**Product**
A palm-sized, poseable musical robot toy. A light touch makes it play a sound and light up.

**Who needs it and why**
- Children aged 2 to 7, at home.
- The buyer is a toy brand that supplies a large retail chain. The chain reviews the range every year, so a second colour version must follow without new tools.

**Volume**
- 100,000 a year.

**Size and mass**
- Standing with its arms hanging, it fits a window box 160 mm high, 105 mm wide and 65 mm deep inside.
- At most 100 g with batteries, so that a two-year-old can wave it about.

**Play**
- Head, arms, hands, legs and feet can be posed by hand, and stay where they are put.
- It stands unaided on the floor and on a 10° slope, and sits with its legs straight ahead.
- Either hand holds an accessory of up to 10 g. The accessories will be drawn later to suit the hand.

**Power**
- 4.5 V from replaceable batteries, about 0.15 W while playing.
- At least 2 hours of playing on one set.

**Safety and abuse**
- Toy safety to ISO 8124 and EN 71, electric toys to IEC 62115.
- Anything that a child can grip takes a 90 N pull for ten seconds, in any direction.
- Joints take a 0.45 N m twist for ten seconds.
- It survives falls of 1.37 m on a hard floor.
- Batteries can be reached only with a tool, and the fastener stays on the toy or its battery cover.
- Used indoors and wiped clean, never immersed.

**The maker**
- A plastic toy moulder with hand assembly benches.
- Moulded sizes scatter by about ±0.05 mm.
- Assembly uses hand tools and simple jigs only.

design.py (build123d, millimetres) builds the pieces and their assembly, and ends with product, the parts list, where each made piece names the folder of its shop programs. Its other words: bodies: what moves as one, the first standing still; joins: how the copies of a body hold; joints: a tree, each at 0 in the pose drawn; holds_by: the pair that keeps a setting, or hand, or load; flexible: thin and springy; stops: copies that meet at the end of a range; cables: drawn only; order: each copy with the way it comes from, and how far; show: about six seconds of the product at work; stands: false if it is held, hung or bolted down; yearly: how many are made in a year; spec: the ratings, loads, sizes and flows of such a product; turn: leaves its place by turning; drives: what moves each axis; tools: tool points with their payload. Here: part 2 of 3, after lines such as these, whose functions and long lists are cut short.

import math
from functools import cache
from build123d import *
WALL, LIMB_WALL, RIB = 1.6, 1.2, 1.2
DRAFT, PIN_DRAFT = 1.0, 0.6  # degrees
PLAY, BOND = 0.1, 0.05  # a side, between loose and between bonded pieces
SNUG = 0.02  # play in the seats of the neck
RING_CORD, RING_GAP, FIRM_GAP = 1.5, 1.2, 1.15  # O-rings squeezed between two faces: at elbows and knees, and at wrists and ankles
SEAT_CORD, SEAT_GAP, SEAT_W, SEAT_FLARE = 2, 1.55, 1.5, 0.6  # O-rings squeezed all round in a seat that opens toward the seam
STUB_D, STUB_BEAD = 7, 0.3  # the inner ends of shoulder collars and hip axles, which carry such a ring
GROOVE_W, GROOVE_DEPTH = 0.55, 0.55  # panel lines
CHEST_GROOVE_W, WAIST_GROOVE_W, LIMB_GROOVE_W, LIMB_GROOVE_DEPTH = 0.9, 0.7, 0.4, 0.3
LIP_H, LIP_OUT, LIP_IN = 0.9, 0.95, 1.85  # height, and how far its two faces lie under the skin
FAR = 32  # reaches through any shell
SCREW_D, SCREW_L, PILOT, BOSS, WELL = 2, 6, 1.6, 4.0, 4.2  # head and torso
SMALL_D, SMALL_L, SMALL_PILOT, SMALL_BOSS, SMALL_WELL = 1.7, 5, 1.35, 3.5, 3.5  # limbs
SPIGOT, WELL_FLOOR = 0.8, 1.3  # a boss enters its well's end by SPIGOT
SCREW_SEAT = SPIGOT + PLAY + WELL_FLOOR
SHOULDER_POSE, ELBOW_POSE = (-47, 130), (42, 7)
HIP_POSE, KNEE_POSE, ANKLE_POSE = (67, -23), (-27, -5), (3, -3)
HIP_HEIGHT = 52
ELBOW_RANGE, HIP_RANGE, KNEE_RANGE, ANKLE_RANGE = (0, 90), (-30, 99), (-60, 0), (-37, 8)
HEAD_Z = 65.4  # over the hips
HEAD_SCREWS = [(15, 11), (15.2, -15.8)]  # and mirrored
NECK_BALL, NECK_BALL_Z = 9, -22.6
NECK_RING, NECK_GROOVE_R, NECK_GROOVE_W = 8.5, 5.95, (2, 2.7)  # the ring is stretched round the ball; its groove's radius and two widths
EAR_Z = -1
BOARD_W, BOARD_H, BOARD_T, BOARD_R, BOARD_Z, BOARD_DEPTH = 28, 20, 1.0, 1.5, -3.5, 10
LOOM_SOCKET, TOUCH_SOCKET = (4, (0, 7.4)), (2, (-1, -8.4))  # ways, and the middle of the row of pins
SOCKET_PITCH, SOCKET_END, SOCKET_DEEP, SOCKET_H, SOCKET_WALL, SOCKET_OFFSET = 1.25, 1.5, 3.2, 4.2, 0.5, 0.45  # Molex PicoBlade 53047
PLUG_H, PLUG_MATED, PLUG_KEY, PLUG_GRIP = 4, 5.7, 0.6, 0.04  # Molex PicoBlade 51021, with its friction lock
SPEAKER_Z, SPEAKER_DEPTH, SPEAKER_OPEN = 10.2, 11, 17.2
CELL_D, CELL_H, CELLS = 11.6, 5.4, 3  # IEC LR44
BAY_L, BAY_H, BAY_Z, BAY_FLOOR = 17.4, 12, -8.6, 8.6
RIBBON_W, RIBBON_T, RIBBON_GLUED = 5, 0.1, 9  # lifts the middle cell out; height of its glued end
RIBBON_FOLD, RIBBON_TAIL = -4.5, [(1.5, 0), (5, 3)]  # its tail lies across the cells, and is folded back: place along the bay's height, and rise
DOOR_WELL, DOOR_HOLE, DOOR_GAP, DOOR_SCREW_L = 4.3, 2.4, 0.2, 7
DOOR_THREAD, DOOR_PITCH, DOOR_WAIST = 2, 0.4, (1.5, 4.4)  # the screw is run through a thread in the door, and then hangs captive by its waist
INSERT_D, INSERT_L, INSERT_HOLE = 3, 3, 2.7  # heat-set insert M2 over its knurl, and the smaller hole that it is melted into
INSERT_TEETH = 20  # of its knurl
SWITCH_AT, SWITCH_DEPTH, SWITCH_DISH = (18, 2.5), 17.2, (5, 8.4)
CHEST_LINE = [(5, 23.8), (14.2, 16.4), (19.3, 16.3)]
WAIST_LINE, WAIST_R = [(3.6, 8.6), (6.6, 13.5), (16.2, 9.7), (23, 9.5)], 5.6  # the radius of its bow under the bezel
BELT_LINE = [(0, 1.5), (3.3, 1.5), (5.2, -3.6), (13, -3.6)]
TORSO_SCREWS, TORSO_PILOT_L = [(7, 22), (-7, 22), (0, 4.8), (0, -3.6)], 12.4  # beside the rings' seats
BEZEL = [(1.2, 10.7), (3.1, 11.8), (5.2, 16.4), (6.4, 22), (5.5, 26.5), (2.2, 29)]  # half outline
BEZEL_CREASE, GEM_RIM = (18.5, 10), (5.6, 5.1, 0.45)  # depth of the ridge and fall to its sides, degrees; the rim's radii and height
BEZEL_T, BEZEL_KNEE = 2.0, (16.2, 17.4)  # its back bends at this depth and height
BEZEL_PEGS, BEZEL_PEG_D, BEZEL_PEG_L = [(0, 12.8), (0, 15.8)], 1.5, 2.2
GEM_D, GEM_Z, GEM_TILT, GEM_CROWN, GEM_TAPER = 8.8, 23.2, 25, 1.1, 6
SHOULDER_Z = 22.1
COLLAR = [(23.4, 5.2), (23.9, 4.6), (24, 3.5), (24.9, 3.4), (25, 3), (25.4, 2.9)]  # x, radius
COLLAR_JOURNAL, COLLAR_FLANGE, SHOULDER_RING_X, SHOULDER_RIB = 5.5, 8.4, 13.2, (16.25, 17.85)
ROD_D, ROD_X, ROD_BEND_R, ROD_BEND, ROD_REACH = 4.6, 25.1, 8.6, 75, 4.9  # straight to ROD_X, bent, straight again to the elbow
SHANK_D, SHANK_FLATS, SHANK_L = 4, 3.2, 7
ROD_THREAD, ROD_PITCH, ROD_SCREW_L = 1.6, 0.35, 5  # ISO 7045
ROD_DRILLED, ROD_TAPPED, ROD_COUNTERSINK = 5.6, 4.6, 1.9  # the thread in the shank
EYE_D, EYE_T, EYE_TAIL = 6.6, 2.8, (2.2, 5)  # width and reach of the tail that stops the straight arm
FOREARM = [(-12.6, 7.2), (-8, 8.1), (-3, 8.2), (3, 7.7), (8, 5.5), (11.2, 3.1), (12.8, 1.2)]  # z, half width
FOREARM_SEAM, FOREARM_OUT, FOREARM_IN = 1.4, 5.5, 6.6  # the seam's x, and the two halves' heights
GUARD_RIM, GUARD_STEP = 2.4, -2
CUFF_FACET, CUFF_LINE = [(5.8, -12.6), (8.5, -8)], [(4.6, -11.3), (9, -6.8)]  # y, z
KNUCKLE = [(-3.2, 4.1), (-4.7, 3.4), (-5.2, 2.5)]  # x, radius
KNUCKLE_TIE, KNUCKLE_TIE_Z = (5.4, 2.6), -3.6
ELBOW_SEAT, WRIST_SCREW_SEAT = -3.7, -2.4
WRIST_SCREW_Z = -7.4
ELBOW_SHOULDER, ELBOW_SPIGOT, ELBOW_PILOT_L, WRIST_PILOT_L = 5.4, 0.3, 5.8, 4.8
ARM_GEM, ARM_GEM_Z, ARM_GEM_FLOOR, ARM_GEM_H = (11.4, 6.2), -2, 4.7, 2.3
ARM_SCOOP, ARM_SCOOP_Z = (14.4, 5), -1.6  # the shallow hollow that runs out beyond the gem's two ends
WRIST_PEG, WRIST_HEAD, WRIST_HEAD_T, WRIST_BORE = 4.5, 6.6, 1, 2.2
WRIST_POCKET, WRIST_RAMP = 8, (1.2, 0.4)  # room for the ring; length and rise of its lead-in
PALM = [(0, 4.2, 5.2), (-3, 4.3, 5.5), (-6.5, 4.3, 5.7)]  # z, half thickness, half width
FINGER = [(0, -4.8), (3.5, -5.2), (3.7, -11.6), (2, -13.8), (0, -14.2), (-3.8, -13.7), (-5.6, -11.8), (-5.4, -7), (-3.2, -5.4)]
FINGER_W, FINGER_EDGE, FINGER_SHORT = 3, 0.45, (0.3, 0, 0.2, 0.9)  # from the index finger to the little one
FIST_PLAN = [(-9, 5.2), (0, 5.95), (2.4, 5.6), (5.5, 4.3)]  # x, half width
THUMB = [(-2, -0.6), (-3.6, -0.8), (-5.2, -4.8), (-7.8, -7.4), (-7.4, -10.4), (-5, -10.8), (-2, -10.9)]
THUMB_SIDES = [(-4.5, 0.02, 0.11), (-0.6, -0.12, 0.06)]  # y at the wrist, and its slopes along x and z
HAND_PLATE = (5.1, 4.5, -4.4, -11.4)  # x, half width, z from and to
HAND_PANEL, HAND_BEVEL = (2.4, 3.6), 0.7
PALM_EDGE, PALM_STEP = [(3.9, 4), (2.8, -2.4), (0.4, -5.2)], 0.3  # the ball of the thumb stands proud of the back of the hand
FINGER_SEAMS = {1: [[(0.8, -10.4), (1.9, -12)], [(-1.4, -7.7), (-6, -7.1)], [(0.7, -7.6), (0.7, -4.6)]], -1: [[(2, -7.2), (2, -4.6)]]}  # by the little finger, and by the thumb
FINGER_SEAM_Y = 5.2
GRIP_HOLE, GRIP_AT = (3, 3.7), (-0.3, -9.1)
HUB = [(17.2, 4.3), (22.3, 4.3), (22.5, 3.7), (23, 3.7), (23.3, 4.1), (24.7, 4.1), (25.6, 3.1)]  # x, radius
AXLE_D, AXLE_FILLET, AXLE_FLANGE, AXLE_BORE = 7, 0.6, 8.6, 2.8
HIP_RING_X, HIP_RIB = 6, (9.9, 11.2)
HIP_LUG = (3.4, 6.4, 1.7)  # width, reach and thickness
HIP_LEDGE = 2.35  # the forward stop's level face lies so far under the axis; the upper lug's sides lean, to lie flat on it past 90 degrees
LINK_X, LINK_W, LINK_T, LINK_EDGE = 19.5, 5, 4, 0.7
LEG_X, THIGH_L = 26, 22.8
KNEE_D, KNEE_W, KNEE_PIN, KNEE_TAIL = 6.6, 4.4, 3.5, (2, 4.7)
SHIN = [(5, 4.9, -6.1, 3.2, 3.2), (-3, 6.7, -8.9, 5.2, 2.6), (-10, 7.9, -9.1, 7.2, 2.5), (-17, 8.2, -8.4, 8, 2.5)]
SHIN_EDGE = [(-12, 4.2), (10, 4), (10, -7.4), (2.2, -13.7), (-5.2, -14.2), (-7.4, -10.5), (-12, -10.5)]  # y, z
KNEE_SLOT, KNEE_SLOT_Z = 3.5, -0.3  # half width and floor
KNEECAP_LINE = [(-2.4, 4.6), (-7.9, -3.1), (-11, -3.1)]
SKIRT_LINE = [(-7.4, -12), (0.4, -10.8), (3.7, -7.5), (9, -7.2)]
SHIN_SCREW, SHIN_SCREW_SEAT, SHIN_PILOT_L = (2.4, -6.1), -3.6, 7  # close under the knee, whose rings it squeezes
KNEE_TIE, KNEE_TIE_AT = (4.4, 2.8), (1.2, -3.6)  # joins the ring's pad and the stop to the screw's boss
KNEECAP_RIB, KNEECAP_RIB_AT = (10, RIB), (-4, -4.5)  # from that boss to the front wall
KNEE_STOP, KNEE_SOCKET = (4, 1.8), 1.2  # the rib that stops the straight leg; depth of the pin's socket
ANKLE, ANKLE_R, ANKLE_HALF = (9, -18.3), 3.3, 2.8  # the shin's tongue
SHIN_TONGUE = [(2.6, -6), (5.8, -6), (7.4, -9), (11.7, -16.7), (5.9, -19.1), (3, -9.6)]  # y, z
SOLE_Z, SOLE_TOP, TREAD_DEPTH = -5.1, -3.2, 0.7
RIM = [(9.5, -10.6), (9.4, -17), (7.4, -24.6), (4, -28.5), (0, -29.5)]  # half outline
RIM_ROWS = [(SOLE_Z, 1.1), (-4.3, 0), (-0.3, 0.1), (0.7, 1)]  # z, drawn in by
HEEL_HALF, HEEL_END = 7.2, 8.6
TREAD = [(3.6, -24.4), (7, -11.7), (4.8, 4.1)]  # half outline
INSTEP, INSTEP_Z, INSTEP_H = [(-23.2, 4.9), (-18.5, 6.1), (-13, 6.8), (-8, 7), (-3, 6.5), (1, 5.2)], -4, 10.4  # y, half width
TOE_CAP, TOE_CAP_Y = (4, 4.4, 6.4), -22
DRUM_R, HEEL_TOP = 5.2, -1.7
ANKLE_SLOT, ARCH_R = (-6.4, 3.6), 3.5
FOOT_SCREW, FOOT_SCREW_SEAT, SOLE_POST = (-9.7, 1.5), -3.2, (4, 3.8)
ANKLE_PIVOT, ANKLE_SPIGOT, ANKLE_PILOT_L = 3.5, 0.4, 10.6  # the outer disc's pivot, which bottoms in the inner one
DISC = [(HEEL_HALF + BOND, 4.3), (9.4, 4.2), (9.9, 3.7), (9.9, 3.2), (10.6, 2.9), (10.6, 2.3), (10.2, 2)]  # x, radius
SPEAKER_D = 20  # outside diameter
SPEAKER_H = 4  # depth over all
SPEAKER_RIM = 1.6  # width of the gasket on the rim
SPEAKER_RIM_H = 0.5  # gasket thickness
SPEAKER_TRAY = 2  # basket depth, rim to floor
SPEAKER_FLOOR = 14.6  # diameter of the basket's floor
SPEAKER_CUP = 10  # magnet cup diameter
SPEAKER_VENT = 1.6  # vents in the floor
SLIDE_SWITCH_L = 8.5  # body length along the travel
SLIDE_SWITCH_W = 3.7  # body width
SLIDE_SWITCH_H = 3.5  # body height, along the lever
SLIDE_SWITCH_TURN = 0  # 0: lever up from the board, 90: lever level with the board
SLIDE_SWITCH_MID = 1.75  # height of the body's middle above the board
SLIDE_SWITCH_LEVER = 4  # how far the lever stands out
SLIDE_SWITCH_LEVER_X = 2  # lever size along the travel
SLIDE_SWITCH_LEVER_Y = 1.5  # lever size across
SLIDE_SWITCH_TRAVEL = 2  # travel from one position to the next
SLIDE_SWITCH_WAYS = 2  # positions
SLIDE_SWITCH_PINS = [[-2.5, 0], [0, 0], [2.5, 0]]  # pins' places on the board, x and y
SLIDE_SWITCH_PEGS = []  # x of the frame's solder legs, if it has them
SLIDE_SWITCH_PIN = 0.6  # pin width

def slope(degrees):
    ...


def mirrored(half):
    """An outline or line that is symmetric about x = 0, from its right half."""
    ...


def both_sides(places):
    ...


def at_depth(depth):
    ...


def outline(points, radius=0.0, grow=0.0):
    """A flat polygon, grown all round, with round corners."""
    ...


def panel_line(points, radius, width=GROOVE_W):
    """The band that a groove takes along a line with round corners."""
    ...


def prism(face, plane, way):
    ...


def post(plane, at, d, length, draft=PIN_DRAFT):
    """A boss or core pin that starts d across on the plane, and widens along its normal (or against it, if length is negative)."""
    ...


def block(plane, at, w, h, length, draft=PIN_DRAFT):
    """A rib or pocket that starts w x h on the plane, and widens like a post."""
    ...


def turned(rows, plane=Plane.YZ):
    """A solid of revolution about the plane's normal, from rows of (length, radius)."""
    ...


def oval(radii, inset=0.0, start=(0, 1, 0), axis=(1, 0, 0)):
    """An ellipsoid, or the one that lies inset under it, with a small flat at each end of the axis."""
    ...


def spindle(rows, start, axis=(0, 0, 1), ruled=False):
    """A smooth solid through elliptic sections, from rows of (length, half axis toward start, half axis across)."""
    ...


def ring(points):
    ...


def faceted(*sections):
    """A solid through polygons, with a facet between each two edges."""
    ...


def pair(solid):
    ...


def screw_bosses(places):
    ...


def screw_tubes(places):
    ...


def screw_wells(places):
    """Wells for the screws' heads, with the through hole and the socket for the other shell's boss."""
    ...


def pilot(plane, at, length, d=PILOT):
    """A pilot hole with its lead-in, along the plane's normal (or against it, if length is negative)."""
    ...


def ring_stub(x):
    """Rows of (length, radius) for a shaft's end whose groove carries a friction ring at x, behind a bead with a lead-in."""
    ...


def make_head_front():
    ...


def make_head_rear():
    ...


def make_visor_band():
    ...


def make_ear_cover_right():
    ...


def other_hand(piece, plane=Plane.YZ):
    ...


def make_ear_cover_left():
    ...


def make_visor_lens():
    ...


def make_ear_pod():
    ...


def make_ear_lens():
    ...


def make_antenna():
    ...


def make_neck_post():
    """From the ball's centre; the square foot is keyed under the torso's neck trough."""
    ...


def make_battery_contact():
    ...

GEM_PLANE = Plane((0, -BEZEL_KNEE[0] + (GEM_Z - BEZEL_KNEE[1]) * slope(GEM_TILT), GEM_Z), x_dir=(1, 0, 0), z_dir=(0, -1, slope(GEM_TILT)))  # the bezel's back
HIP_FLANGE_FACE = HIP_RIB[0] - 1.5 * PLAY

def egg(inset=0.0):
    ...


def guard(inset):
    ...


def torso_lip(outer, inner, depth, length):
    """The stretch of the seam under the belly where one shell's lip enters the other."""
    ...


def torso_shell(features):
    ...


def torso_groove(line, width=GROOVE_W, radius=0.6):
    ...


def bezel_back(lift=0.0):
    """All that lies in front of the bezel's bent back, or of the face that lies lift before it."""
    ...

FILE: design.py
def bezel_outline(grow=0.0, draft=DRAFT):
    """The bezel's smooth outline, grown all round, as a body that widens toward the front."""
    points = [Vector(p) for p in mirrored(BEZEL)]
    outward = [(after - before).normalized().rotate(Axis.Z, -90) for before, after in zip(points[-1:] + points, points[1:] + points[:1])]
    return Solid.make_loft([ring([at_depth(depth).from_local_coords(p + n * (grow + (depth - BEZEL_KNEE[0]) * slope(draft))) for p, n in zip(points, outward)])
                            for depth in (6, FAR)], ruled=True)


def make_torso_front():
    with BuildPart() as shell:
        add(torso_shell(screw_bosses(TORSO_SCREWS) + [bezel_outline(RIB + 0.2) & bezel_back(-1.4)]))
        add(torso_lip(LIP_OUT - PLAY, LIP_IN + PLAY, 0, LIP_H + PLAY), mode=Mode.SUBTRACT)
        add(bezel_outline(0.2) & bezel_back(), mode=Mode.SUBTRACT)
        add([post(at_depth(BEZEL_KNEE[0] + 1), at, BEZEL_PEG_D + 2 * BOND, -5, 0) for at in BEZEL_PEGS], mode=Mode.SUBTRACT)
        add(pair(torso_groove(CHEST_LINE, CHEST_GROOVE_W) - guard(-0.2)), mode=Mode.SUBTRACT)
        add(torso_groove(mirrored(WAIST_LINE), WAIST_GROOVE_W, (0.6, 0.6, WAIST_R, WAIST_R, 0.6, 0.6)), mode=Mode.SUBTRACT)
        add(torso_groove(mirrored(BELT_LINE[1:])) & Solid.make_box(40, 20, 20, Plane((-20, -29, -10))), mode=Mode.SUBTRACT)
        add([pilot(at_depth(-SPIGOT), at, TORSO_PILOT_L) for at in TORSO_SCREWS], mode=Mode.SUBTRACT)
    return shell.part


def hip_stop():
    """The wedge on whose two faces the hip's lugs lie flat, one at each end of the range."""
    wide, reach, thick = HIP_LUG
    start = math.sqrt((AXLE_FLANGE / 2 + 2 * PLAY) ** 2 - (wide / 2) ** 2)
    back, level = -HIP_RANGE[0], 90  # a face that followed the lug past level would be an undercut
    corners = [(-wide / 2, -start, back), (-wide / 2, -2 * reach, back), (HIP_LEDGE - 3 * reach * slope(PIN_DRAFT), -4 * reach, level), (HIP_LEDGE + SNUG, -start, level)]
    wedge = outline([Vector(y, z).rotate(Axis.Z, -angle) for y, z, angle in corners])
    return prism(wedge, Plane.YZ, (FAR, 0, 0)) & block(at_depth(0), (HIP_FLANGE_FACE - thick / 2 + 0.3, 0), thick + 0.4, 2 * FAR, FAR)


def make_torso_rear():
    waist = WAIST_LINE[-1]
    with BuildPart() as shell:
        add(torso_shell(screw_tubes(TORSO_SCREWS) + pair(hip_stop()) + [torso_lip(LIP_OUT, LIP_IN, -LIP_H, 5)]))
        add(screw_wells(TORSO_SCREWS), mode=Mode.SUBTRACT)
        add(block(at_depth(-1), (0, waist[1]), 2 * waist[0], GROOVE_W, FAR) - egg(GROOVE_DEPTH), mode=Mode.SUBTRACT)  # the waist line runs on
    return shell.part


def gem_socket(grow=0.0):
    """The gem's side, a cone that is wider at the back so that the bezel traps it."""
    front = -GEM_PLANE.origin.Y + BEZEL_T
    return post(at_depth(front + 5), (0, GEM_Z), GEM_D + 2 * grow - 10 * slope(GEM_TAPER), -12, GEM_TAPER)


def make_chest_bezel():
    (ridge, fall), (foot, top, high) = BEZEL_CREASE, GEM_RIM
    with BuildPart() as bezel:
        add(bezel_outline(0, -DRAFT) & bezel_back(BOND))
        add(prism(outline(mirrored([(0, -ridge), (10, 10 * slope(fall) - ridge), (10, 0)])), Plane.XY, (0, 0, FAR)), mode=Mode.INTERSECT)
        add(block(GEM_PLANE.offset(BEZEL_T), (0, 0), 30, 40, 10, 0), mode=Mode.SUBTRACT)
        add(turned([(BEZEL_T - 0.5, foot), (BEZEL_T, foot), (BEZEL_T + high, top)], GEM_PLANE))
        add(gem_socket(PLAY), mode=Mode.SUBTRACT)
        add([post(at_depth(BEZEL_KNEE[0] + 0.5), at, BEZEL_PEG_D, -BEZEL_PEG_L - 0.5, 0) for at in BEZEL_PEGS])
    return bezel.part


def make_chest_gem():
    reach = GEM_D / 2 + 1.2
    with BuildPart() as gem:
        with BuildSketch(Plane(GEM_PLANE.origin, x_dir=(1, 0, 0), z_dir=-GEM_PLANE.y_dir)):
            with BuildLine():
                Polyline((0, BEZEL_T + 0.4 + GEM_CROWN), (0, BOND), (reach + 1, BOND), (reach + 1, BEZEL_T - 0.4))
                TangentArc((0, BEZEL_T + 0.4 + GEM_CROWN), (reach + 1, BEZEL_T - 0.4), tangent=(1, 0))
            make_face()
        revolve(axis=Axis(GEM_PLANE.origin, GEM_PLANE.z_dir))
        add(gem_socket(), mode=Mode.INTERSECT)
    return gem.part


# ---------------------------------------------------------------- arms

BEND = math.radians(ROD_BEND)
ELBOW_X = ROD_X + ROD_BEND_R * math.sin(BEND) + ROD_REACH * math.cos(BEND)
ELBOW_DROP = ROD_BEND_R * (1 - math.cos(BEND)) + ROD_REACH * math.sin(BEND)
ELBOW_PLACE = Pos(ELBOW_X, 0, -ELBOW_DROP) * Rot(0, ROD_BEND - 90, 0)
WRIST_Z = FOREARM[0][0]
WRIST_PLACE = Pos(FOREARM_SEAM, 0, WRIST_Z - BOND)
COLLAR_FACE = COLLAR[-1][0]
SHANK_END = COLLAR_FACE - SHANK_L
ROD_SCREW_SEAT = SHANK_END - LIMB_WALL
KNUCKLE_FACE = -EYE_T / 2 - RING_GAP


def shank(grow, length, start):
    """The rod's round shank with two flats, along -X."""
    return post(Plane.YZ.offset(start), (0, 0), SHANK_D + grow, -length, 0) & Solid.make_box(60, SHANK_FLATS + grow, 10, Plane((0, -(SHANK_FLATS + grow) / 2, -5)))


def make_shoulder_collar():
    low, high = SHOULDER_RIB
    with BuildPart() as collar:
        with BuildSketch():
            Polygon(*ring_stub(SHOULDER_RING_X), (SHOULDER_RING_X + SEAT_W, COLLAR_FLANGE / 2), (low - 2 * PLAY, COLLAR_FLANGE / 2), (low - 1.5 * PLAY, COLLAR_JOURNAL / 2),
                    (high + 0.03, COLLAR_JOURNAL / 2), (high + BOND, COLLAR_FLANGE / 2), (high + 0.5, COLLAR[0][1]), *COLLAR, (COLLAR_FACE, 0), align=None)
        revolve(axis=Axis.X)
        add(shank(0, SHANK_L, COLLAR_FACE), mode=Mode.SUBTRACT)
        add(turned([(COLLAR_FACE - 0.5, SHANK_FLATS / 2 - PLAY), (COLLAR_FACE + 0.3, SHANK_D / 2 + 0.6)]), mode=Mode.SUBTRACT)  # lead-in
        add(small_well((0, 0), ROD_SCREW_SEAT, 2), mode=Mode.SUBTRACT)
    return collar.part


@cache
def rod_casting():
    """From the elbow: the eye lies about X, and the rod rises along Z and bends inward to the shoulder."""
    shoulder = ELBOW_PLACE.inverse()
    clear = KNUCKLE[0][1] + 0.3
    with BuildPart() as rod:
        with BuildLine(Plane.XZ):
            rise = Line((0, EYE_D / 2 - 1), (0, ROD_REACH))
            JernArc(rise @ 1, rise % 1, ROD_BEND_R, ROD_BEND)
        with BuildSketch(Plane.XY.offset(EYE_D / 2 - 1)):
            Circle(ROD_D / 2)
        sweep()
        add(shoulder * Solid.make_box(10, 10, 10, Plane((COLLAR_FACE + PLAY - 10, -5, -5))), mode=Mode.SUBTRACT)
        add(shoulder * shank(BOND, SHANK_L + 0.5, COLLAR_FACE + 0.5))
        with BuildSketch(Plane.YZ):
            Circle(EYE_D / 2)
            Rectangle(*EYE_TAIL, align=(Align.CENTER, Align.MAX))
        extrude(amount=EYE_T / 2, both=True)
        add([post(Plane.YZ.offset(side * EYE_T / 2), (0, 0), 2 * clear, side * 2, 30) for side in (1, -1)], mode=Mode.SUBTRACT)
        add(post(Plane.YZ.offset(-EYE_T), (0, 0), SMALL_BOSS + 2 * PLAY, 2 * EYE_T, 0), mode=Mode.SUBTRACT)
    return rod.part


def make_arm_rod():
    major, minor = ROD_THREAD / 2, (ROD_THREAD - ROD_PITCH) / 2
    thread = [(0, ROD_COUNTERSINK / 2), (ROD_COUNTERSINK / 2 - major, major), (ROD_TAPPED, major), (ROD_TAPPED, minor), (ROD_DRILLED, minor)]
    with BuildPart() as rod:
        add(rod_casting())
        add(ELBOW_PLACE.inverse() * turned(thread, Plane.YZ.offset(SHANK_END)), mode=Mode.SUBTRACT)  # tapped for the collar's screw
    return rod.part


@cache
def forearm_form(side, inset=0.0):
    """The pointed spindle on one side of the seam (1 outward, -1 inward), with the cuff's two facets."""
    wide = max(w for _, w in FOREARM)
    rows = [(z, w - inset * (1 + max(z, 0) / 30)) for z, w in FOREARM if w > 2 * inset]
    rows[0] = (rows[0][0] - 1, rows[0][1] - 0.2)
    high = FOREARM_OUT if side > 0 else FOREARM_IN
    (y0, z0), (y1, z1) = CUFF_FACET
    plan = outline(mirrored([(y0, z0), (y1 + (y1 - y0), z1 + (z1 - z0)), (y1 + (y1 - y0), 20)]), grow=-inset)
    cuff = Pos(-side * 2, 0, -2 * slope(DRAFT)) * prism(plan, Plane.YZ, (side * 12, 0, 12 * slope(DRAFT)))
    return Pos(FOREARM_SEAM, 0, 0) * (spindle([(z, w * (high - inset) / (wide - inset), w) for z, w in rows], (-side, 0, 0)) & cuff)


def forearm_side(side, rim=GUARD_RIM):
    """The room on one side of the seam, which steps back to the guard's rim beside the elbow."""
    line = [(FOREARM_SEAM, -30), (FOREARM_SEAM, GUARD_STEP), (rim, GUARD_STEP + 0.3), (rim, 30), (side * 30, 30), (side * 30, -30)]
    return prism(outline(line), at_depth(-30), (0, -60, 0))


def cuff_groove(side):
    return prism(panel_line(mirrored(CUFF_LINE), 1.5, LIMB_GROOVE_W), Plane.YZ.offset(FOREARM_SEAM - side), (side * 10, 0, 0)) - forearm_form(side, LIMB_GROOVE_DEPTH)


def wrist_seat():
    """The bore in the cuff's end wall, and the ramp on each side of the seam that leads the ring in under the peg's head."""
    (run, rise), floor = WRIST_RAMP, WRIST_Z + LIMB_WALL
    ramp = outline([(FOREARM_SEAM - 2 * run, floor + rise), (FOREARM_SEAM, floor - rise), (FOREARM_SEAM + 2 * run, floor + rise)])
    pocket = post(Plane.XY.offset(floor - 1), (FOREARM_SEAM, 0), WRIST_POCKET, 2, 0)
    return post(Plane.XY.offset(floor + 0.2), (FOREARM_SEAM, 0), WRIST_PEG + 2 * PLAY, -10, 0) + (prism(ramp, at_depth(-10), (0, -20, 0)) & pocket)


def arm_gem_outline(grow, x, length):
    return prism(Pos(0, ARM_GEM_Z) * Face(Wire.make_ellipse(ARM_GEM[1] / 2 + grow, ARM_GEM[0] / 2 + grow)), Plane.YZ.offset(x), (length, 0, 0))


def make_forearm_outer():
    boss_end, wrist_screw = WRIST_SCREW_SEAT + LIMB_WALL, (0, WRIST_SCREW_Z)
    with BuildPart() as half:
        add(forearm_side(1))
        add(forearm_form(1, LIMB_WALL), mode=Mode.SUBTRACT)
        add(arm_gem_outline(1.1, ARM_GEM_FLOOR - 1.1, 10))
        add(forearm_form(1), mode=Mode.INTERSECT)
        add(post(Plane.YZ.offset(EYE_T / 2), (0, 0), ELBOW_SHOULDER, ARM_GEM_FLOOR - 0.5 - EYE_T / 2))  # elbow pivot with its shoulder
        add(post(Plane.YZ.offset(EYE_T), (0, 0), SMALL_BOSS, KNUCKLE_FACE - ELBOW_SPIGOT - EYE_T, -PIN_DRAFT))
        add(post(Plane.YZ.offset(boss_end), wrist_screw, SMALL_BOSS - 0.1, ARM_GEM_FLOOR + 1.3 - boss_end))
        add(arm_gem_outline(0.2, ARM_GEM_FLOOR, 10), mode=Mode.SUBTRACT)
        with BuildSketch(Plane.YZ.offset(ARM_GEM_FLOOR)):
            with Locations((0, ARM_SCOOP_Z)):
                Ellipse(ARM_SCOOP[1] / 2, ARM_SCOOP[0] / 2)
        add(extrude(amount=5, mode=Mode.PRIVATE) - forearm_form(1, LIMB_GROOVE_DEPTH), mode=Mode.SUBTRACT)
        add([wrist_seat(), cuff_groove(1)], mode=Mode.SUBTRACT)
        add(pilot(Plane.YZ.offset(KNUCKLE_FACE - ELBOW_SPIGOT), (0, 0), ELBOW_PILOT_L, SMALL_PILOT), mode=Mode.SUBTRACT)
        add(pilot(Plane.YZ.offset(boss_end), wrist_screw, WRIST_PILOT_L, SMALL_PILOT), mode=Mode.SUBTRACT)
    return half.part


def cuff_end(inset=0.0):
    """The inner half ends short of the elbow: low in front, where the rod swings, and higher behind."""
    line = [(-12, GUARD_STEP), (2.5, GUARD_STEP), (5.4, 0.6), (12, 1), (12, -20), (-12, -20)]
    return Pos(1, 0, 0.3) * prism(outline(line, grow=-inset), Plane.YZ.offset(FOREARM_SEAM + 1), (-12, 0, -3.6))


def small_well(at, seat, through):
    """A screw's well from the inner side, and its hole through the floor."""
    rows = [(seat - 10, SMALL_WELL / 2 + 10 * slope(PIN_DRAFT)), (seat, SMALL_WELL / 2), (seat, SMALL_D / 2 + PLAY), (seat + through, SMALL_D / 2 + PLAY)]
    return turned(rows, Plane((0, *at), x_dir=(0, 1, 0), z_dir=(1, 0, 0)))


def tail_sweep(grow=0.0):
    """The room that the rod's tail swings through."""
    half, reach = EYE_TAIL[0] / 2, EYE_TAIL[1] + 0.3
    size = half + reach + 2 * grow
    return block(Plane.YZ.offset(-EYE_T / 2 - 2 * PLAY - grow), ((reach - half) / 2, (half - reach) / 2), size, size, 6)


@cache
def make_forearm_inner_left():
    face, wrist_screw = KNUCKLE_FACE, (0, WRIST_SCREW_Z)
    seam, stop_y = Plane.YZ.offset(FOREARM_SEAM), -EYE_TAIL[0] / 2 - BOND - 4
    wrist_room = [(0, WRIST_POCKET / 2), (FIRM_GAP - 2 * PLAY, WRIST_POCKET / 2), (FIRM_GAP + 0.3, WRIST_HEAD / 2 + 0.15), (FIRM_GAP + WRIST_HEAD_T + BOND, WRIST_HEAD / 2 + 0.15)]
    stop_face = block(seam, (stop_y, -EYE_D / 2 - 1), 8 + PLAY, 2, -10) - post(seam, (0, 0), EYE_D + 4 * PLAY, -10, 0)
    with BuildPart() as half:
        add(forearm_side(-1, FOREARM_SEAM) & cuff_end())
        add(forearm_form(-1, LIMB_WALL) & cuff_end(LIMB_WALL), mode=Mode.SUBTRACT)
        add(post(Plane.YZ.offset(WRIST_SCREW_SEAT + LIMB_WALL - PLAY), wrist_screw, SMALL_WELL + 2, -10))
        add(block(Plane.YZ.offset(WRIST_SCREW_SEAT + 0.6), (0, WRIST_Z + 2), 2 * LIMB_WALL, 3, -10))  # ties the end wall to the screw's boss
        add(block(seam, (stop_y, 1.4 - EYE_TAIL[1]), 8, 3, -10) & cuff_end())  # the rod's tail ends on it
        add(block(Plane.YZ.offset(face), (0, KNUCKLE_TIE_Z), *KNUCKLE_TIE, -10) & cuff_end())  # ties the knuckle to the cuff
        add(forearm_form(-1), mode=Mode.INTERSECT)
        add(turned([(face, KNUCKLE[0][1] + BOND), *KNUCKLE]))
        add([post(Plane.YZ.offset(face), (0, 0), 2 * (KNUCKLE[0][1] + PLAY), 6) - stop_face, tail_sweep()], mode=Mode.SUBTRACT)
        add(post(Plane.YZ.offset(face - ELBOW_SPIGOT), (0, 0), SMALL_BOSS + PLAY, 1, 0), mode=Mode.SUBTRACT)
        add(turned(wrist_room, Plane((FOREARM_SEAM, 0, WRIST_Z + LIMB_WALL + PLAY), x_dir=(1, 0, 0), z_dir=(0, 0, 1))), mode=Mode.SUBTRACT)
        add([wrist_seat(), cuff_groove(-1)], mode=Mode.SUBTRACT)
        add([small_well((0, 0), ELBOW_SEAT, 3), small_well(wrist_screw, WRIST_SCREW_SEAT, 2)], mode=Mode.SUBTRACT)
    return half.part


def make_forearm_inner_right():
    return other_hand(make_forearm_inner_left(), Plane.XZ)


def make_forearm_gem():
    with BuildPart() as gem:
        add(arm_gem_outline(0, ARM_GEM_FLOOR + BOND, 5))
        add(Pos(ARM_GEM_FLOOR, 0, ARM_GEM_Z) * oval((ARM_GEM_H, ARM_GEM[1] * 0.6, ARM_GEM[0] * 0.6), start=(-1, 0, 0), axis=(0, 0, 1)), mode=Mode.INTERSECT)
    return gem.part


def finger(y, short):
    """A curled finger with bevelled edges."""
    points = [(x, z + short * (z < -10)) for x, z in FINGER]
    full, edge = outline(points).outer_wire(), outline(points, grow=-FINGER_EDGE).outer_wire()
    rows = [(y, edge), (y + FINGER_EDGE, full), (y + FINGER_W - FINGER_EDGE, full), (y + FINGER_W, edge)]
    return Solid.make_loft([at_depth(-at) * wire for at, wire in rows], ruled=True)


def finger_seams(side, width=LIMB_GROOVE_W, start=FINGER_SEAM_Y):
    return [prism(Face(Wire.make_polygon(line, close=False).offset_2d(width / 2)), at_depth(-side * start), (0, side * FAR, 0)) for line in FINGER_SEAMS[side]]


def palm(inset):
    return Solid.make_loft([Wire.make_ellipse(thick - inset, wide - inset, Plane.XY.offset(z)) for z, thick, wide in PALM])


@cache
def make_fist_left():
    plate_x, plate_half, plate_top, plate_end = HAND_PLATE
    plan = [*FIST_PLAN, *[(x, -y) for x, y in reversed(FIST_PLAN)]]
    corners = [(1, plate_top, -1), (-1, plate_top, -1), (-1, plate_end, 1), (1, plate_end, 1)]
    neck = LIMB_WALL + FIRM_GAP
    with BuildPart() as fist:
        for k, short in enumerate(FINGER_SHORT):
            add(finger((k - 2) * FINGER_W, short))
        add(faceted(*[[(plate_x - under, side * (plate_half - less), z + way * less) for side, z, way in corners]
                      for under, less in ((0, 0.3 + HAND_BEVEL), (HAND_BEVEL, 0.3), (2.6, -0.1))]))
        add(prism(outline(plan), Plane.XY, (0, 0, -20)), mode=Mode.INTERSECT)
        add(palm(PALM_STEP))
        add(palm(0) & prism(outline([*PALM_EDGE, (PALM_EDGE[-1][0], -10), (-10, -10), (-10, PALM_EDGE[0][1])], 2.5), at_depth(-10), (0, -20, 0)))
        add(faceted(*[[(x, y - x * across + z * along, z) for x, z in THUMB] for y, across, along in THUMB_SIDES]))
        add(turned([(-0.5, WRIST_PEG / 2), (neck, WRIST_PEG / 2), (neck, WRIST_HEAD / 2), (neck + WRIST_HEAD_T - 0.3, WRIST_HEAD / 2), (neck + WRIST_HEAD_T, WRIST_HEAD / 2 - 0.3)], Plane.XY))
        add(block(Plane.YZ.offset(plate_x - GROOVE_DEPTH), (0, (plate_top + plate_end) / 2), *HAND_PANEL, 2, 5), mode=Mode.SUBTRACT)
        add([block(Plane.XZ, GRIP_AT, *GRIP_HOLE, side * 10) for side in (1, -1)], mode=Mode.SUBTRACT)
        add(finger_seams(1) + finger_seams(-1), mode=Mode.SUBTRACT)
        add(post(Plane.XY.offset(PALM[-1][0] + 0.5), (0, 0), WRIST_BORE - 0.2, 12), mode=Mode.SUBTRACT)
    return fist.part


def make_fist_right():
    return other_hand(make_fist_left(), Plane.XZ)


# ---------------------------------------------------------------- legs

def link_section(x, z):
    a, b = LINK_W / 2, LINK_T / 2
    half = [(a, 0), (a - 0.03, b - LINK_EDGE), (a - LINK_EDGE, b), (LINK_EDGE - a, b), (0.03 - a, b - LINK_EDGE)]
    return [(x + u * turn, v * turn, z) for turn in (1, -1) for u, v in half]


def make_thigh():
    (lug_w, lug_reach, lug_t), (tail_w, tail_l) = HIP_LUG, KNEE_TAIL
    flange_back, root = HIP_FLANGE_FACE - lug_t, (HUB[0][0] - BOND, AXLE_D / 2)
    lean = math.radians(HIP_RANGE[1] - 90)
    upper_lug = [((HIP_LEDGE - z * math.sin(lean)) / math.cos(lean), z) for z in (0, lug_reach)]
    with BuildPart() as thigh:
        with BuildSketch() as axle:
            Polygon(*ring_stub(HIP_RING_X), (flange_back - PLAY, STUB_D / 2 + STUB_BEAD), (flange_back - BOND, AXLE_FLANGE / 2), (HIP_FLANGE_FACE - BOND, AXLE_FLANGE / 2),
                    (HIP_FLANGE_FACE, AXLE_D / 2), root, *HUB, (HUB[-1][0] + PLAY, 1.5), (HUB[-1][0] + PLAY, 0), align=None)
            fillet(axle.vertices().sort_by_distance(root)[0], AXLE_FILLET)
        revolve(axis=Axis.X)
        lugs = outline(mirrored([(lug_w / 2, -lug_reach), (lug_w / 2, 0), *upper_lug]))
        add(prism(lugs, Plane.YZ.offset(flange_back), (lug_t - PLAY, 0, 0)))  # two stop lugs
        add(faceted(link_section(LINK_X + 0.6, -2), link_section(LEG_X + 0.3, 0.5 - THIGH_L)))
        with BuildSketch(Plane.YZ.offset(LEG_X)):  # knee eye with its stop tail
            with Locations((0, -THIGH_L)):
                Circle(KNEE_D / 2)
                Rectangle(tail_w, tail_l, align=(Align.CENTER, Align.MAX))
        extrude(amount=KNEE_W / 2, both=True)
        add([post(Plane.YZ.offset(LEG_X + side * KNEE_W / 2), (0, -THIGH_L), KNEE_D - 0.2, side * 3, 10) for side in (1, -1)], mode=Mode.SUBTRACT)
        add(post(Plane.YZ.offset(LEG_X - KNEE_W), (0, -THIGH_L), KNEE_PIN + 2 * PLAY, 2 * KNEE_W, 0), mode=Mode.SUBTRACT)
        add(post(Plane.YZ.offset(HUB[-1][0] - 2), (0, 0), AXLE_BORE - 0.2, -20), mode=Mode.SUBTRACT)
    return thigh.part


@cache
def shin_bell(inset=0.0):
    sections = []
    for z, half, front, back, full in SHIN:
        points = []
        for k in range(20):
            c, s = -math.cos(k * math.pi / 10), -math.sin(k * math.pi / 10)
            reach = (abs(c) ** full + abs(s) ** full) ** (-1 / full)
            side = (half - inset) * reach * c
            points.append((side, (front + back) / 2 + ((back - front) / 2 - inset - abs(side) * slope(2)) * reach * s, z))
        sections.append(ring(points))
    return Solid.make_loft(sections)


def shin_edge():
    """The side view of the shin, drafted from the seam."""
    top = max(z for _, z in SHIN_EDGE)
    return faceted(*[[(x, y, z + x * slope(DRAFT) * (-1 if z > top - 1 else 1)) for y, z in SHIN_EDGE] for x in (-4, 10)])


def knee_slot():
    return block(Plane.YZ.offset(KNEE_SLOT), (4, KNEE_SLOT_Z + 5), 10, 10, -8)


KNEE_SHOULDER = KNEE_W / 2 + RING_GAP

def shin_half(screw_boss):
    """The half on the +X side of the seam, with its half of the knee's stop and of the ankle's tongue."""
    tail_w, tail_l = KNEE_TAIL
    stop = block(Plane.YZ, ((tail_w + KNEE_STOP[0]) / 2 + SNUG, 0.6 - tail_l), *KNEE_STOP, 10)
    tie = block(Plane.YZ.offset(KNEE_SHOULDER + PLAY), KNEE_TIE_AT, *KNEE_TIE, 8)
    rib = block(Plane.YZ.offset(BOND - SHIN_SCREW_SEAT - LIMB_WALL), KNEECAP_RIB_AT, *KNEECAP_RIB, 10)
    with BuildPart() as half:
        Box(12, 40, 60, align=(Align.MIN, Align.CENTER, Align.CENTER))
        add(shin_bell(LIMB_WALL), mode=Mode.SUBTRACT)
        add(stop)
        add([knee_slot(), post(Plane.YZ.offset(KNEE_SHOULDER + BOND), (0, 0), KNEE_D + 0.4, -5, 0)], mode=Mode.SUBTRACT)
        add(post(Plane.YZ.offset(KNEE_SHOULDER), (0, 0), KNEE_D - 0.4, 8))  # presses a ring on the knee's eye
        add([screw_boss, tie, rib])
        extrude(Plane.YZ * outline(SHIN_TONGUE, grow=-PLAY), amount=10, dir=(1, 0, 0), taper=-DRAFT)  # root of the tongue
        add(shin_bell(), mode=Mode.INTERSECT)
        add(shin_edge(), mode=Mode.INTERSECT)
        with BuildSketch(Plane.YZ):
            add(outline(SHIN_TONGUE))
            with Locations(ANKLE):
                Circle(ANKLE_R)
        extrude(amount=ANKLE_HALF)
        add([post(Plane.YZ.offset(-1), ANKLE, ANKLE_PIVOT + 2 * PLAY, 2 * ANKLE_HALF, 0), shin_groove(KNEECAP_LINE)], mode=Mode.SUBTRACT)
    return half.part


def shin_groove(line):
    return prism(panel_line(line, 0.6, LIMB_GROOVE_W), Plane.YZ.offset(-1), (12, 0, 0)) - shin_bell(LIMB_GROOVE_DEPTH)


@cache
def make_shin_outer_left():
    boss_end = SHIN_SCREW_SEAT + LIMB_WALL
    pin_end = PLAY - KNEE_SHOULDER - KNEE_SOCKET
    with BuildPart() as half:
        add(shin_half(post(Plane.YZ, SHIN_SCREW, SMALL_BOSS, 10)))
        add(post(Plane.YZ.offset(PLAY), SHIN_SCREW, SMALL_BOSS - PLAY, boss_end - PLAY, 0))
        add(turned([(KNEE_SHOULDER + 0.5, KNEE_PIN / 2), (pin_end + 0.2, KNEE_PIN / 2 - 0.08), (pin_end, KNEE_PIN / 2 - 0.3)]))  # knee pin
        add(pilot(Plane.YZ.offset(boss_end), SHIN_SCREW, SHIN_PILOT_L, SMALL_PILOT), mode=Mode.SUBTRACT)
        add(shin_groove(SKIRT_LINE), mode=Mode.SUBTRACT)
    return half.part


@cache
def make_shin_inner_right():
    boss_end = -SHIN_SCREW_SEAT - LIMB_WALL
    with BuildPart() as half:
        add(shin_half(post(Plane.YZ.offset(boss_end + BOND), SHIN_SCREW, SMALL_WELL + 2, 10)))
        add(post(Plane.YZ.offset(boss_end + BOND), SHIN_SCREW, SMALL_BOSS + PLAY, -3, 0), mode=Mode.SUBTRACT)
        add(post(Plane.YZ.offset(KNEE_SHOULDER + KNEE_SOCKET), (0, 0), KNEE_PIN, -3, 0), mode=Mode.SUBTRACT)
        add(small_well(SHIN_SCREW, SHIN_SCREW_SEAT, 2).mirror(Plane.YZ), mode=Mode.SUBTRACT)
    return half.part


def make_shin_outer_right():
    return other_hand(make_shin_outer_left())


def make_shin_inner_left():
    return other_hand(make_shin_inner_right())


@cache
def instep(inset=0.0):
    wide = max(w for _, w in INSTEP)
    rows = [(y + inset * (k == 0), w - inset) for k, (y, w) in enumerate(INSTEP)]
    return Pos(0, 0, INSTEP_Z) * spindle([(y, w * (INSTEP_H - inset) / (wide - inset), w) for y, w in rows], (0, 0, -1), (0, 1, 0))


def toe_cap(inset=0.0):
    return Pos(0, TOE_CAP_Y, INSTEP_Z) * oval(TOE_CAP, inset, start=(0, 0, -1), axis=(0, 1, 0))


def ankle_slot():
    return block(Plane.XY.offset(SOLE_TOP - 1), (0, sum(ANKLE_SLOT) / 2), 2 * (ANKLE_HALF + PLAY), ANKLE_SLOT[1] - ANKLE_SLOT[0], 14)


def arch_section(grow, floor):
    r, lean = ARCH_R + grow, math.radians(3)
    y, z = r * math.cos(lean), r * math.sin(lean)
    foot = y + (z - floor) * math.tan(lean)
    with BuildSketch() as arch:
        with BuildLine():
            ThreePointArc((y, z), (0, r), (-y, z))
            Polyline((-y, z), (-foot, floor), (foot, floor), (y, z))
        make_face()
    return arch.sketch.face()


def ankle_arch(grow=0.0):
    """The channel across the heel for the rings and the discs' spigots; the sole closes it underneath."""
    return prism(arch_section(grow, SOLE_TOP - 1), Plane.YZ.offset(-FAR), (2 * FAR, 0, 0))


@cache
def make_foot_left():
    hollow_end = ANKLE_SLOT[0] - LIMB_WALL
    with BuildPart() as foot:
        add([instep(), toe_cap()])
        with BuildSketch(Plane.YZ):  # heel with the ankle drum
            Circle(DRUM_R)
            Polygon((-DRUM_R - 0.3, SOLE_TOP - 1), (HEEL_END - 0.3, SOLE_TOP - 1), (HEEL_END - 0.5, HEEL_TOP), (DRUM_R - 0.3, 0.3), (-DRUM_R + 0.1, 0.3), align=None)
        heel = extrude(amount=HEEL_HALF, both=True, mode=Mode.PRIVATE)
        add(heel & block(Plane.XY.offset(SOLE_TOP - 1), (0, 0), 2 * HEEL_HALF, 30, 12, -PIN_DRAFT))
        split(bisect_by=Plane.XY.offset(SOLE_TOP + BOND), keep=Keep.TOP)
        room = (instep(LIMB_WALL) + toe_cap(LIMB_WALL)) & block(Plane.XY.offset(SOLE_TOP - 1), (0, hollow_end - 12), 20, 24, 14, -DRAFT)
        rib = block(Plane.XY.offset(SOLE_TOP - 2), (FOOT_SCREW_SEAT + LIMB_WALL / 2, hollow_end - 2), LIMB_WALL - 0.15, 7, 14)
        add(room - rib, mode=Mode.SUBTRACT)
        add([ankle_slot(), ankle_arch()], mode=Mode.SUBTRACT)
        add(small_well(FOOT_SCREW, FOOT_SCREW_SEAT, 2), mode=Mode.SUBTRACT)
    return foot.part


def make_foot_right():
    return other_hand(make_foot_left())


def rim_section(z, less):
    (wide, end), toe = RIM[0], RIM[-1][1]
    back = end - less * 0.8
    half = [(x * (wide - less) / wide, back + (y - end) * (toe + less - back) / (toe - end), z) for x, y in RIM]
    points = half + [(-x, y, z) for x, y, z in reversed(half[:-1])]
    return Wire([Edge.make_spline(points, parameters=list(range(len(points)))), Edge.make_line(points[-1], points[0])])


def make_sole():
    toe = TOE_CAP_Y - TOE_CAP[1] - 0.2
    with BuildPart() as sole:
        add(Solid.make_loft([rim_section(*row) for row in RIM_ROWS], ruled=True))
        with BuildSketch(Plane.XY.offset(SOLE_TOP), mode=Mode.PRIVATE) as seat:  # for the foot
            with BuildLine():
                side = [(w + 0.2, y) for y, w in INSTEP[:4]]
                Polyline(side[0], (TOE_CAP[0] + 0.2, side[0][1] - 0.2))
                Spline(*side)
                Line(side[-1], (0, side[-1][1]))
                Spline((TOE_CAP[0] + 0.2, side[0][1] - 0.2), (TOE_CAP[0] * 0.72, TOE_CAP_Y - TOE_CAP[1] * 0.78), (0, toe),
                       tangents=[(-0.25, -1), (-1, 0)])
                Line((0, side[-1][1]), (0, toe))
            make_face()
            mirror(about=Plane.YZ)
        floor = seat.sketch.face()
        add(Solid.make_loft([floor.outer_wire(), Pos(0, 0, 6) * floor.scale(1.016, about=floor.center()).outer_wire()], ruled=True), mode=Mode.SUBTRACT)
        with BuildSketch(Plane.XY.offset(SOLE_Z)):  # heel plate
            add(outline(mirrored([(HEEL_HALF, HEEL_END), (HEEL_HALF, RIM[0][1]), (HEEL_HALF + 0.6, RIM[0][1] - 3)]), 0.8))
        extrude(amount=SOLE_TOP - SOLE_Z)
        add(block(Plane.XY.offset(FOOT_SCREW[1] + 1.9), (0, FOOT_SCREW[0] - 0.1), SOLE_POST[0] - 0.1, SOLE_POST[1] - 0.1, SOLE_TOP - FOOT_SCREW[1] - 2))  # post for the screw
        with BuildSketch(Plane.XY.offset(SOLE_Z)):  # tread
            Polygon(*mirrored(TREAD), align=None)
        extrude(amount=TREAD_DEPTH, dir=(0, 0, 1), taper=15, mode=Mode.SUBTRACT)
        add(post(Plane.YZ.offset(-SOLE_POST[0]), FOOT_SCREW, SMALL_PILOT, 2 * SOLE_POST[0], 0), mode=Mode.SUBTRACT)
        add(post(Plane.YZ.offset(-FAR), (0, 0), 2 * ARCH_R, 2 * FAR, 0), mode=Mode.SUBTRACT)  # clears the tongue and the rings
    return sole.part


ANKLE_NOSE = ANKLE_HALF + FIRM_GAP
ANKLE_SCREW_SEAT = -ANKLE_NOSE - ANKLE_SPIGOT - LIMB_WALL


def disc_blank():
    """A disc whose spigot has the arch's shape, so that it turns with the foot; the spigot's nose presses a ring on the shin's tongue."""
    rows = [(DISC[0][0], BOND), (ANKLE_NOSE + 0.3, PLAY), (ANKLE_NOSE, PLAY + 0.3)]
    with BuildPart() as disc:
        with BuildSketch():
            Polygon((DISC[0][0], 0), *DISC, (DISC[-1][0], 0), align=None)
        revolve(axis=Axis.X)
        add(Solid.make_loft([Plane.YZ.offset(x) * arch_section(-less, SOLE_TOP + less).outer_wire() for x, less in rows], ruled=True))
    return disc.part


def make_ankle_disc():
    """The outer disc: its pivot runs through both rings and the tongue, and its length sets their squeeze."""
    end = -ANKLE_NOSE - ANKLE_SPIGOT
    with BuildPart() as disc:
        add(disc_blank())
        add(turned([(ANKLE_NOSE, ANKLE_PIVOT / 2), (end + 0.2, ANKLE_PIVOT / 2 - 0.08), (end, ANKLE_PIVOT / 2 - 0.25)]))
        add(pilot(Plane.YZ.offset(end), (0, 0), ANKLE_PILOT_L, SMALL_PILOT), mode=Mode.SUBTRACT)
    return disc.part


def make_ankle_cap():
    """The inner disc: a screw draws it up to the pivot's end."""
    with BuildPart() as cap:
        add(TURN * disc_blank())
        add(post(Plane.YZ.offset(-ANKLE_NOSE - ANKLE_SPIGOT), (0, 0), ANKLE_PIVOT - PLAY, 1, 15), mode=Mode.SUBTRACT)
        add(small_well((0, 0), ANKLE_SCREW_SEAT, 2), mode=Mode.SUBTRACT)  # the screw's well
    return cap.part


# ---------------------------------------------------------------- bought parts

def make_tapping_screw(d, length):
    head, high = 1.9 * d, 0.83 * d
    with BuildPart() as screw:
        with BuildSketch(Plane.XZ):
            Polygon((0, -length), (0.1 * d, -length), (d / 2, 0.8 * d - length), (d / 2, 0), (head / 2, 0), (head / 2, 0.58 * high), (0.65 * d, high), (0, high), align=None)
        revolve(axis=Axis.Z)
        with BuildSketch(Plane.XY.offset(high)):
            Rectangle(d, 0.22 * d)
            Rectangle(0.22 * d, d)
        extrude(amount=-0.5 * high, mode=Mode.SUBTRACT)
    return screw.part


def make_door_screw():
    waist, length = DOOR_WAIST
    with BuildPart() as screw:  # M2, with the head of ISO 7045
        with BuildSketch(Plane.XZ):
            Polygon((0, -DOOR_SCREW_L), (0.75, -DOOR_SCREW_L), (1, 0.24 - DOOR_SCREW_L), (1, -length), (waist / 2, -length), (waist / 2, 0), (2, 0), (2, 0.72), (1.2, 1.6), (0, 1.6), align=None)
        revolve(axis=Axis.Z)
        with BuildSketch(Plane.XY.offset(1.6)):
            Rectangle(2, 0.45)
            Rectangle(0.45, 2)
        extrude(amount=-0.8, mode=Mode.SUBTRACT)
    return screw.part


def make_door_insert():
    with BuildPart() as insert:
        with BuildSketch():
            Circle(INSERT_D / 2)
            with PolarLocations(INSERT_D / 2, INSERT_TEETH):
                RegularPolygon((INSERT_D - INSERT_HOLE) / 2, 4, mode=Mode.SUBTRACT)
            Circle(DOOR_THREAD / 2, mode=Mode.SUBTRACT)
        extrude(amount=-INSERT_L)
    return insert.part


def make_ribbon():
    """From the middle of the bay's floor: it runs down one wall, under the cell, up the other wall, across the cells and back."""
    half, skin = (BAY_H - RIBBON_T) / 2, RIBBON_T / 2
    over = CELL_D + RIBBON_T + skin
    back = over + RIBBON_T + BOND
    line = [(RIBBON_GLUED, -half), (skin, -half), (skin, half), (over, half), (over, RIBBON_FOLD), (back, RIBBON_FOLD), *[(back + rise, z) for z, rise in RIBBON_TAIL]]
    with BuildPart() as ribbon:
        with BuildSketch(Plane.YZ):
            add(Face(Wire.make_polygon([(-height, z) for height, z in line], close=False).offset_2d(skin, kind=Kind.INTERSECTION)))
        extrude(amount=RIBBON_W / 2, both=True)
    return ribbon.part


def socket_width(ways):
    return (ways - 1) * SOCKET_PITCH + 2 * SOCKET_END


def plug_nose(ways, grip=0.0):
    """The part of a plug that enters its socket, with a key at each end on one side."""
    wide, deep = socket_width(ways) - 2 * SOCKET_WALL + grip, SOCKET_DEEP - 2 * SOCKET_WALL + grip
    with BuildSketch(Plane.XY.offset(PLUG_MATED - PLUG_H)) as nose:
        with Locations((0, SOCKET_OFFSET)):
            Rectangle(wide, deep)
        with Locations(*both_sides([((wide - PLUG_KEY) / 2, SOCKET_OFFSET + deep / 2)])):
            Rectangle(PLUG_KEY, 2 * SOCKET_WALL)
    return nose.sketch


def make_socket(ways):
    with BuildPart() as socket:  # its pins are left out
        with Locations((0, SOCKET_OFFSET, SOCKET_H / 2)):
            Box(socket_width(ways), SOCKET_DEEP, SOCKET_H)
        extrude(plug_nose(ways), amount=PLUG_H, mode=Mode.SUBTRACT)
    return socket.part


def make_plug(ways):
    with BuildPart() as plug:
        extrude(plug_nose(ways, PLUG_GRIP), amount=PLUG_H)
        with Locations((0, SOCKET_OFFSET, PLUG_MATED)):  # grip
            Box(socket_width(ways), SOCKET_DEEP, SOCKET_WALL * 2, align=(Align.CENTER, Align.CENTER, Align.MAX))
    return plug.part


def make_rod_screw():
    with BuildPart() as screw:  # ISO 7045
        with BuildSketch(Plane.XZ):
            Polygon((0, -ROD_SCREW_L), (0.6, -ROD_SCREW_L), (ROD_THREAD / 2, 0.2 - ROD_SCREW_L), (ROD_THREAD / 2, 0), (1.6, 0), (1.6, 0.58), (1, 1.3), (0, 1.3), align=None)
        revolve(axis=Axis.Z)
        with BuildSketch(Plane.XY.offset(1.3)):
            Rectangle(1.6, 0.35)
            Rectangle(0.35, 1.6)
        extrude(amount=-0.7, mode=Mode.SUBTRACT)
    return screw.part


def make_ring(bore, cord=RING_CORD):
    with BuildPart() as friction_ring:
        Torus((bore + cord) / 2, cord / 2)
    return friction_ring.part


def make_cell():
    with BuildPart() as cell:  # the can is plus, the cap minus
        Cylinder(CELL_D / 2, CELL_H - 0.4, align=(Align.CENTER, Align.CENTER, Align.MIN))
        fillet(cell.edges().filter_by(GeomType.CIRCLE), 0.4)
        Cylinder(4.4, CELL_H, align=(Align.CENTER, Align.CENTER, Align.MIN))
    return cell.part


def make_speaker_basket():
    a, b, g = SPEAKER_D / 2 - SPEAKER_RIM - 0.8, SPEAKER_FLOOR / 2, -SPEAKER_RIM_H
    with BuildPart() as basket:
        with BuildSketch(Plane.XZ):  # 0.5 mm sheet, pressed to a tray with a flat rim
            with BuildLine():
                Polyline((0, -SPEAKER_TRAY), (b, -SPEAKER_TRAY), (a, g), (SPEAKER_D / 2, g), (SPEAKER_D / 2, g - 0.5), (a + 0.5, g - 0.5), (b + 0.4, -SPEAKER_TRAY - 0.5), (0, -SPEAKER_TRAY - 0.5), close=True)
            make_face()
        revolve(axis=Axis.Z)
        with PolarLocations((SPEAKER_CUP + SPEAKER_FLOOR) / 4, 6):
            Cylinder(SPEAKER_VENT / 2, 100, mode=Mode.SUBTRACT)
        with Locations((0, 0, -SPEAKER_H)):
            Cylinder(SPEAKER_CUP / 2, SPEAKER_H - SPEAKER_TRAY, align=(Align.CENTER, Align.CENTER, Align.MIN))  # the magnet in its cup
        fillet(basket.edges().group_by(Axis.Z)[0], 0.5)
    return basket.part


def make_speaker_cone():
    a, g, c = SPEAKER_D / 2 - SPEAKER_RIM, -SPEAKER_RIM_H, SPEAKER_CUP * 0.36
    roll, low = 0.07 * SPEAKER_D, -SPEAKER_TRAY + 0.6
    with BuildPart() as cone:
        with BuildSketch(Plane.XZ):  # rim, roll, cone and dome: one curve drawn twice, 0.25 mm apart
            with BuildLine():
                for up in (0, 0.25):
                    Line((a - 0.02, g + up), (a - 0.8, g + up))
                    ThreePointArc((a - 0.8, g + up), (a - 0.8 - roll / 2, g + up + 0.1 * roll), (a - 0.8 - roll, g + up))
                    Line((a - 0.8 - roll, g + up), (c, low + up))
                    ThreePointArc((c, low + up), (c / 2, low + up + 0.19 * c), (0, low + up + 0.25 * c))
                Line((a - 0.02, g), (a - 0.02, g + 0.25))
                Line((0, low + 0.25 * c), (0, low + 0.25 * c + 0.25))
            make_face()
        revolve(axis=Axis.Z)
    return cone.part


def make_speaker_gasket():
    with BuildPart() as gasket:
        Cylinder(SPEAKER_D / 2, SPEAKER_RIM_H, align=(Align.CENTER, Align.CENTER, Align.MAX))
        Cylinder(SPEAKER_D / 2 - SPEAKER_RIM, SPEAKER_RIM_H, align=(Align.CENTER, Align.CENTER, Align.MAX), mode=Mode.SUBTRACT)
    return gasket.part


def make_speaker_terminals():
    wide = (SPEAKER_FLOOR - SPEAKER_CUP) / 2 - 0.6
    with BuildPart() as terminals:
        with Locations((0, -(SPEAKER_FLOOR + SPEAKER_CUP) / 4, -SPEAKER_TRAY - 0.5)):
            Box(SPEAKER_CUP * 0.38, wide, 0.6, align=(Align.CENTER, Align.CENTER, Align.MAX))
        with Locations((-SPEAKER_CUP * 0.1, -(SPEAKER_FLOOR + SPEAKER_CUP) / 4, -SPEAKER_TRAY - 1.1), (SPEAKER_CUP * 0.1, -(SPEAKER_FLOOR + SPEAKER_CUP) / 4, -SPEAKER_TRAY - 1.1)):
            Cylinder(min(wide, SPEAKER_CUP * 0.2) * 0.4, 0.2, align=(Align.CENTER, Align.CENTER, Align.MAX))  # solder
    return terminals.part


def make_slide_switch_body():
    run = SLIDE_SWITCH_TRAVEL * (SLIDE_SWITCH_WAYS - 1)
    with BuildPart() as body:
        with Locations(Location((0, 0, SLIDE_SWITCH_MID), (SLIDE_SWITCH_TURN, 0, 0))):
            Box(SLIDE_SWITCH_L - 0.4, SLIDE_SWITCH_W - 0.4, SLIDE_SWITCH_H)  # base
            with Locations((0, 0, 0.4)):
                Box(SLIDE_SWITCH_L, SLIDE_SWITCH_W, SLIDE_SWITCH_H - 0.8)  # steel frame folded round it
            with Locations((0, 0, SLIDE_SWITCH_H / 2)):
                Box(SLIDE_SWITCH_LEVER_X + run + 0.2, SLIDE_SWITCH_LEVER_Y + 0.2, 2, mode=Mode.SUBTRACT)
        with Locations(*[(x, y, -1.2) for x, y in SLIDE_SWITCH_PINS]):
            Box(SLIDE_SWITCH_PIN, 0.4, 4)
        for x in SLIDE_SWITCH_PEGS:
            with Locations((x, 0, -1)):
                Box(0.3, 1.1, 4)
    return body.part


def make_slide_switch_lever():
    with BuildPart() as lever:  # drawn at the -x end of its travel
        with Locations(Location((-SLIDE_SWITCH_TRAVEL * (SLIDE_SWITCH_WAYS - 1) / 2, 0, SLIDE_SWITCH_MID), (SLIDE_SWITCH_TURN, 0, 0))):
            with Locations((0, 0, SLIDE_SWITCH_H / 2 - 0.95)):
                Box(SLIDE_SWITCH_LEVER_X, SLIDE_SWITCH_LEVER_Y, SLIDE_SWITCH_LEVER + 0.95, align=(Align.CENTER, Align.CENTER, Align.MIN))
    return lever.part


# ---------------------------------------------------------------- where the links stand

TURN = Rot(0, 0, 180)
SIDES = {"left": Pos(), "right": TURN}
TORSO = Pos(0, 0, HIP_HEIGHT)
FACE = TORSO * Pos(0, 0, HEAD_Z)
BACK = FACE * TURN
ARMS = [TORSO * Pos(0, 0, SHOULDER_Z) * Rot(-swing, 0, 0) * turn for swing, turn in zip(SHOULDER_POSE, SIDES.values())]
FOREARMS = [arm * ELBOW_PLACE * Rot(-side * bend, 0, 0) for arm, bend, side in zip(ARMS, ELBOW_POSE, (1, -1))]
THIGHS = [TORSO * Rot(-swing, 0, 0) for swing in HIP_POSE]
SHINS = [thigh * Pos(side * LEG_X, 0, -THIGH_L) * Rot(-bend, 0, 0) for thigh, bend, side in zip(THIGHS, KNEE_POSE, (1, -1))]
FEET = [shin * Pos(0, *ANKLE) * Rot(-lift, 0, 0) for shin, lift in zip(SHINS, ANKLE_POSE)]
OUTWARD, INWARD = Rot(90, 0, 0), Rot(0, -90, 0)  # a screw's head toward -Y, and toward -X
BOARD = FACE * Pos(0, -BOARD_DEPTH, BOARD_Z) * OUTWARD
LOOM_PLUG, TOUCH_PLUG = BOARD * Pos(*LOOM_SOCKET[1]) * Rot(180, 0, 0), BOARD * Pos(*TOUCH_SOCKET[1]) * Rot(0, 180, 0)
SPEAKER = BACK * Pos(0, -SPEAKER_DEPTH, SPEAKER_Z) * OUTWARD
SWITCH = BACK * Pos(SWITCH_AT[0], SLIDE_SWITCH_H - SWITCH_DEPTH, SWITCH_AT[1]) * OUTWARD * Rot(0, 0, 90)
CONTACTS = [BACK * Plane((side * BAY_L / 2, -BAY_FLOOR, BAY_Z), x_dir=(0, -1, 0), z_dir=(-side, 0, 0)).location for side in (1, -1)]

if __name__ == "__main__":
    screw, small_screw = make_tapping_screw(SCREW_D, SCREW_L), make_tapping_screw(SMALL_D, SMALL_L)
    pod, ear_lens, antenna, contact, cell = make_ear_pod(), make_ear_lens(), make_antenna(), make_battery_contact(), make_cell()
    collar, rod, forearm, arm_gem = make_shoulder_collar(), make_arm_rod(), make_forearm_outer(), make_forearm_gem()
    thigh, sole, disc, cap, rod_screw = make_thigh(), make_sole(), make_ankle_disc(), make_ankle_cap(), make_rod_screw()
    large_ring, wrist_ring, small_ring = make_ring(STUB_D, SEAT_CORD), make_ring(WRIST_PEG), make_ring(KNEE_PIN)
    assembly = Compound(children=[
        TORSO * make_torso_front(),  # Torso front-1
        TORSO * TURN * make_torso_rear(),  # Torso rear-1
        TORSO * make_chest_bezel(),  # Chest bezel-1
        TORSO * make_chest_gem(),  # Chest gem-1
        *[TORSO * TURN * Pos(x, -SCREW_SEAT, z) * OUTWARD * screw for x, z in TORSO_SCREWS],  # Torso screw
        FACE * Pos(0, 0, NECK_BALL_Z) * make_neck_post(),  # Neck post-1
        FACE * Pos(0, 0, NECK_BALL_Z) * make_ring(NECK_RING, SEAT_CORD),  # Neck ring-1
        FACE * make_head_front(),  # Head front-1
        BACK * make_head_rear(),  # Head rear-1
        *[BACK * Pos(x, -SCREW_SEAT, z) * OUTWARD * screw for x, z in both_sides(HEAD_SCREWS)],  # Head screw
        FACE * make_visor_band(),  # Visor band-1
        FACE * make_visor_lens(),  # Visor lens-1
        BACK * make_ear_cover_left(),  # Ear cover left-1
        BACK * make_ear_cover_right(),  # Ear cover right-1
        *[FACE * turn * Pos(0, 0, EAR_Z) * pod for turn in SIDES.values()],  # Ear pod
        *[FACE * turn * Pos(0, 0, EAR_Z) * ear_lens for turn in SIDES.values()],  # Ear lens
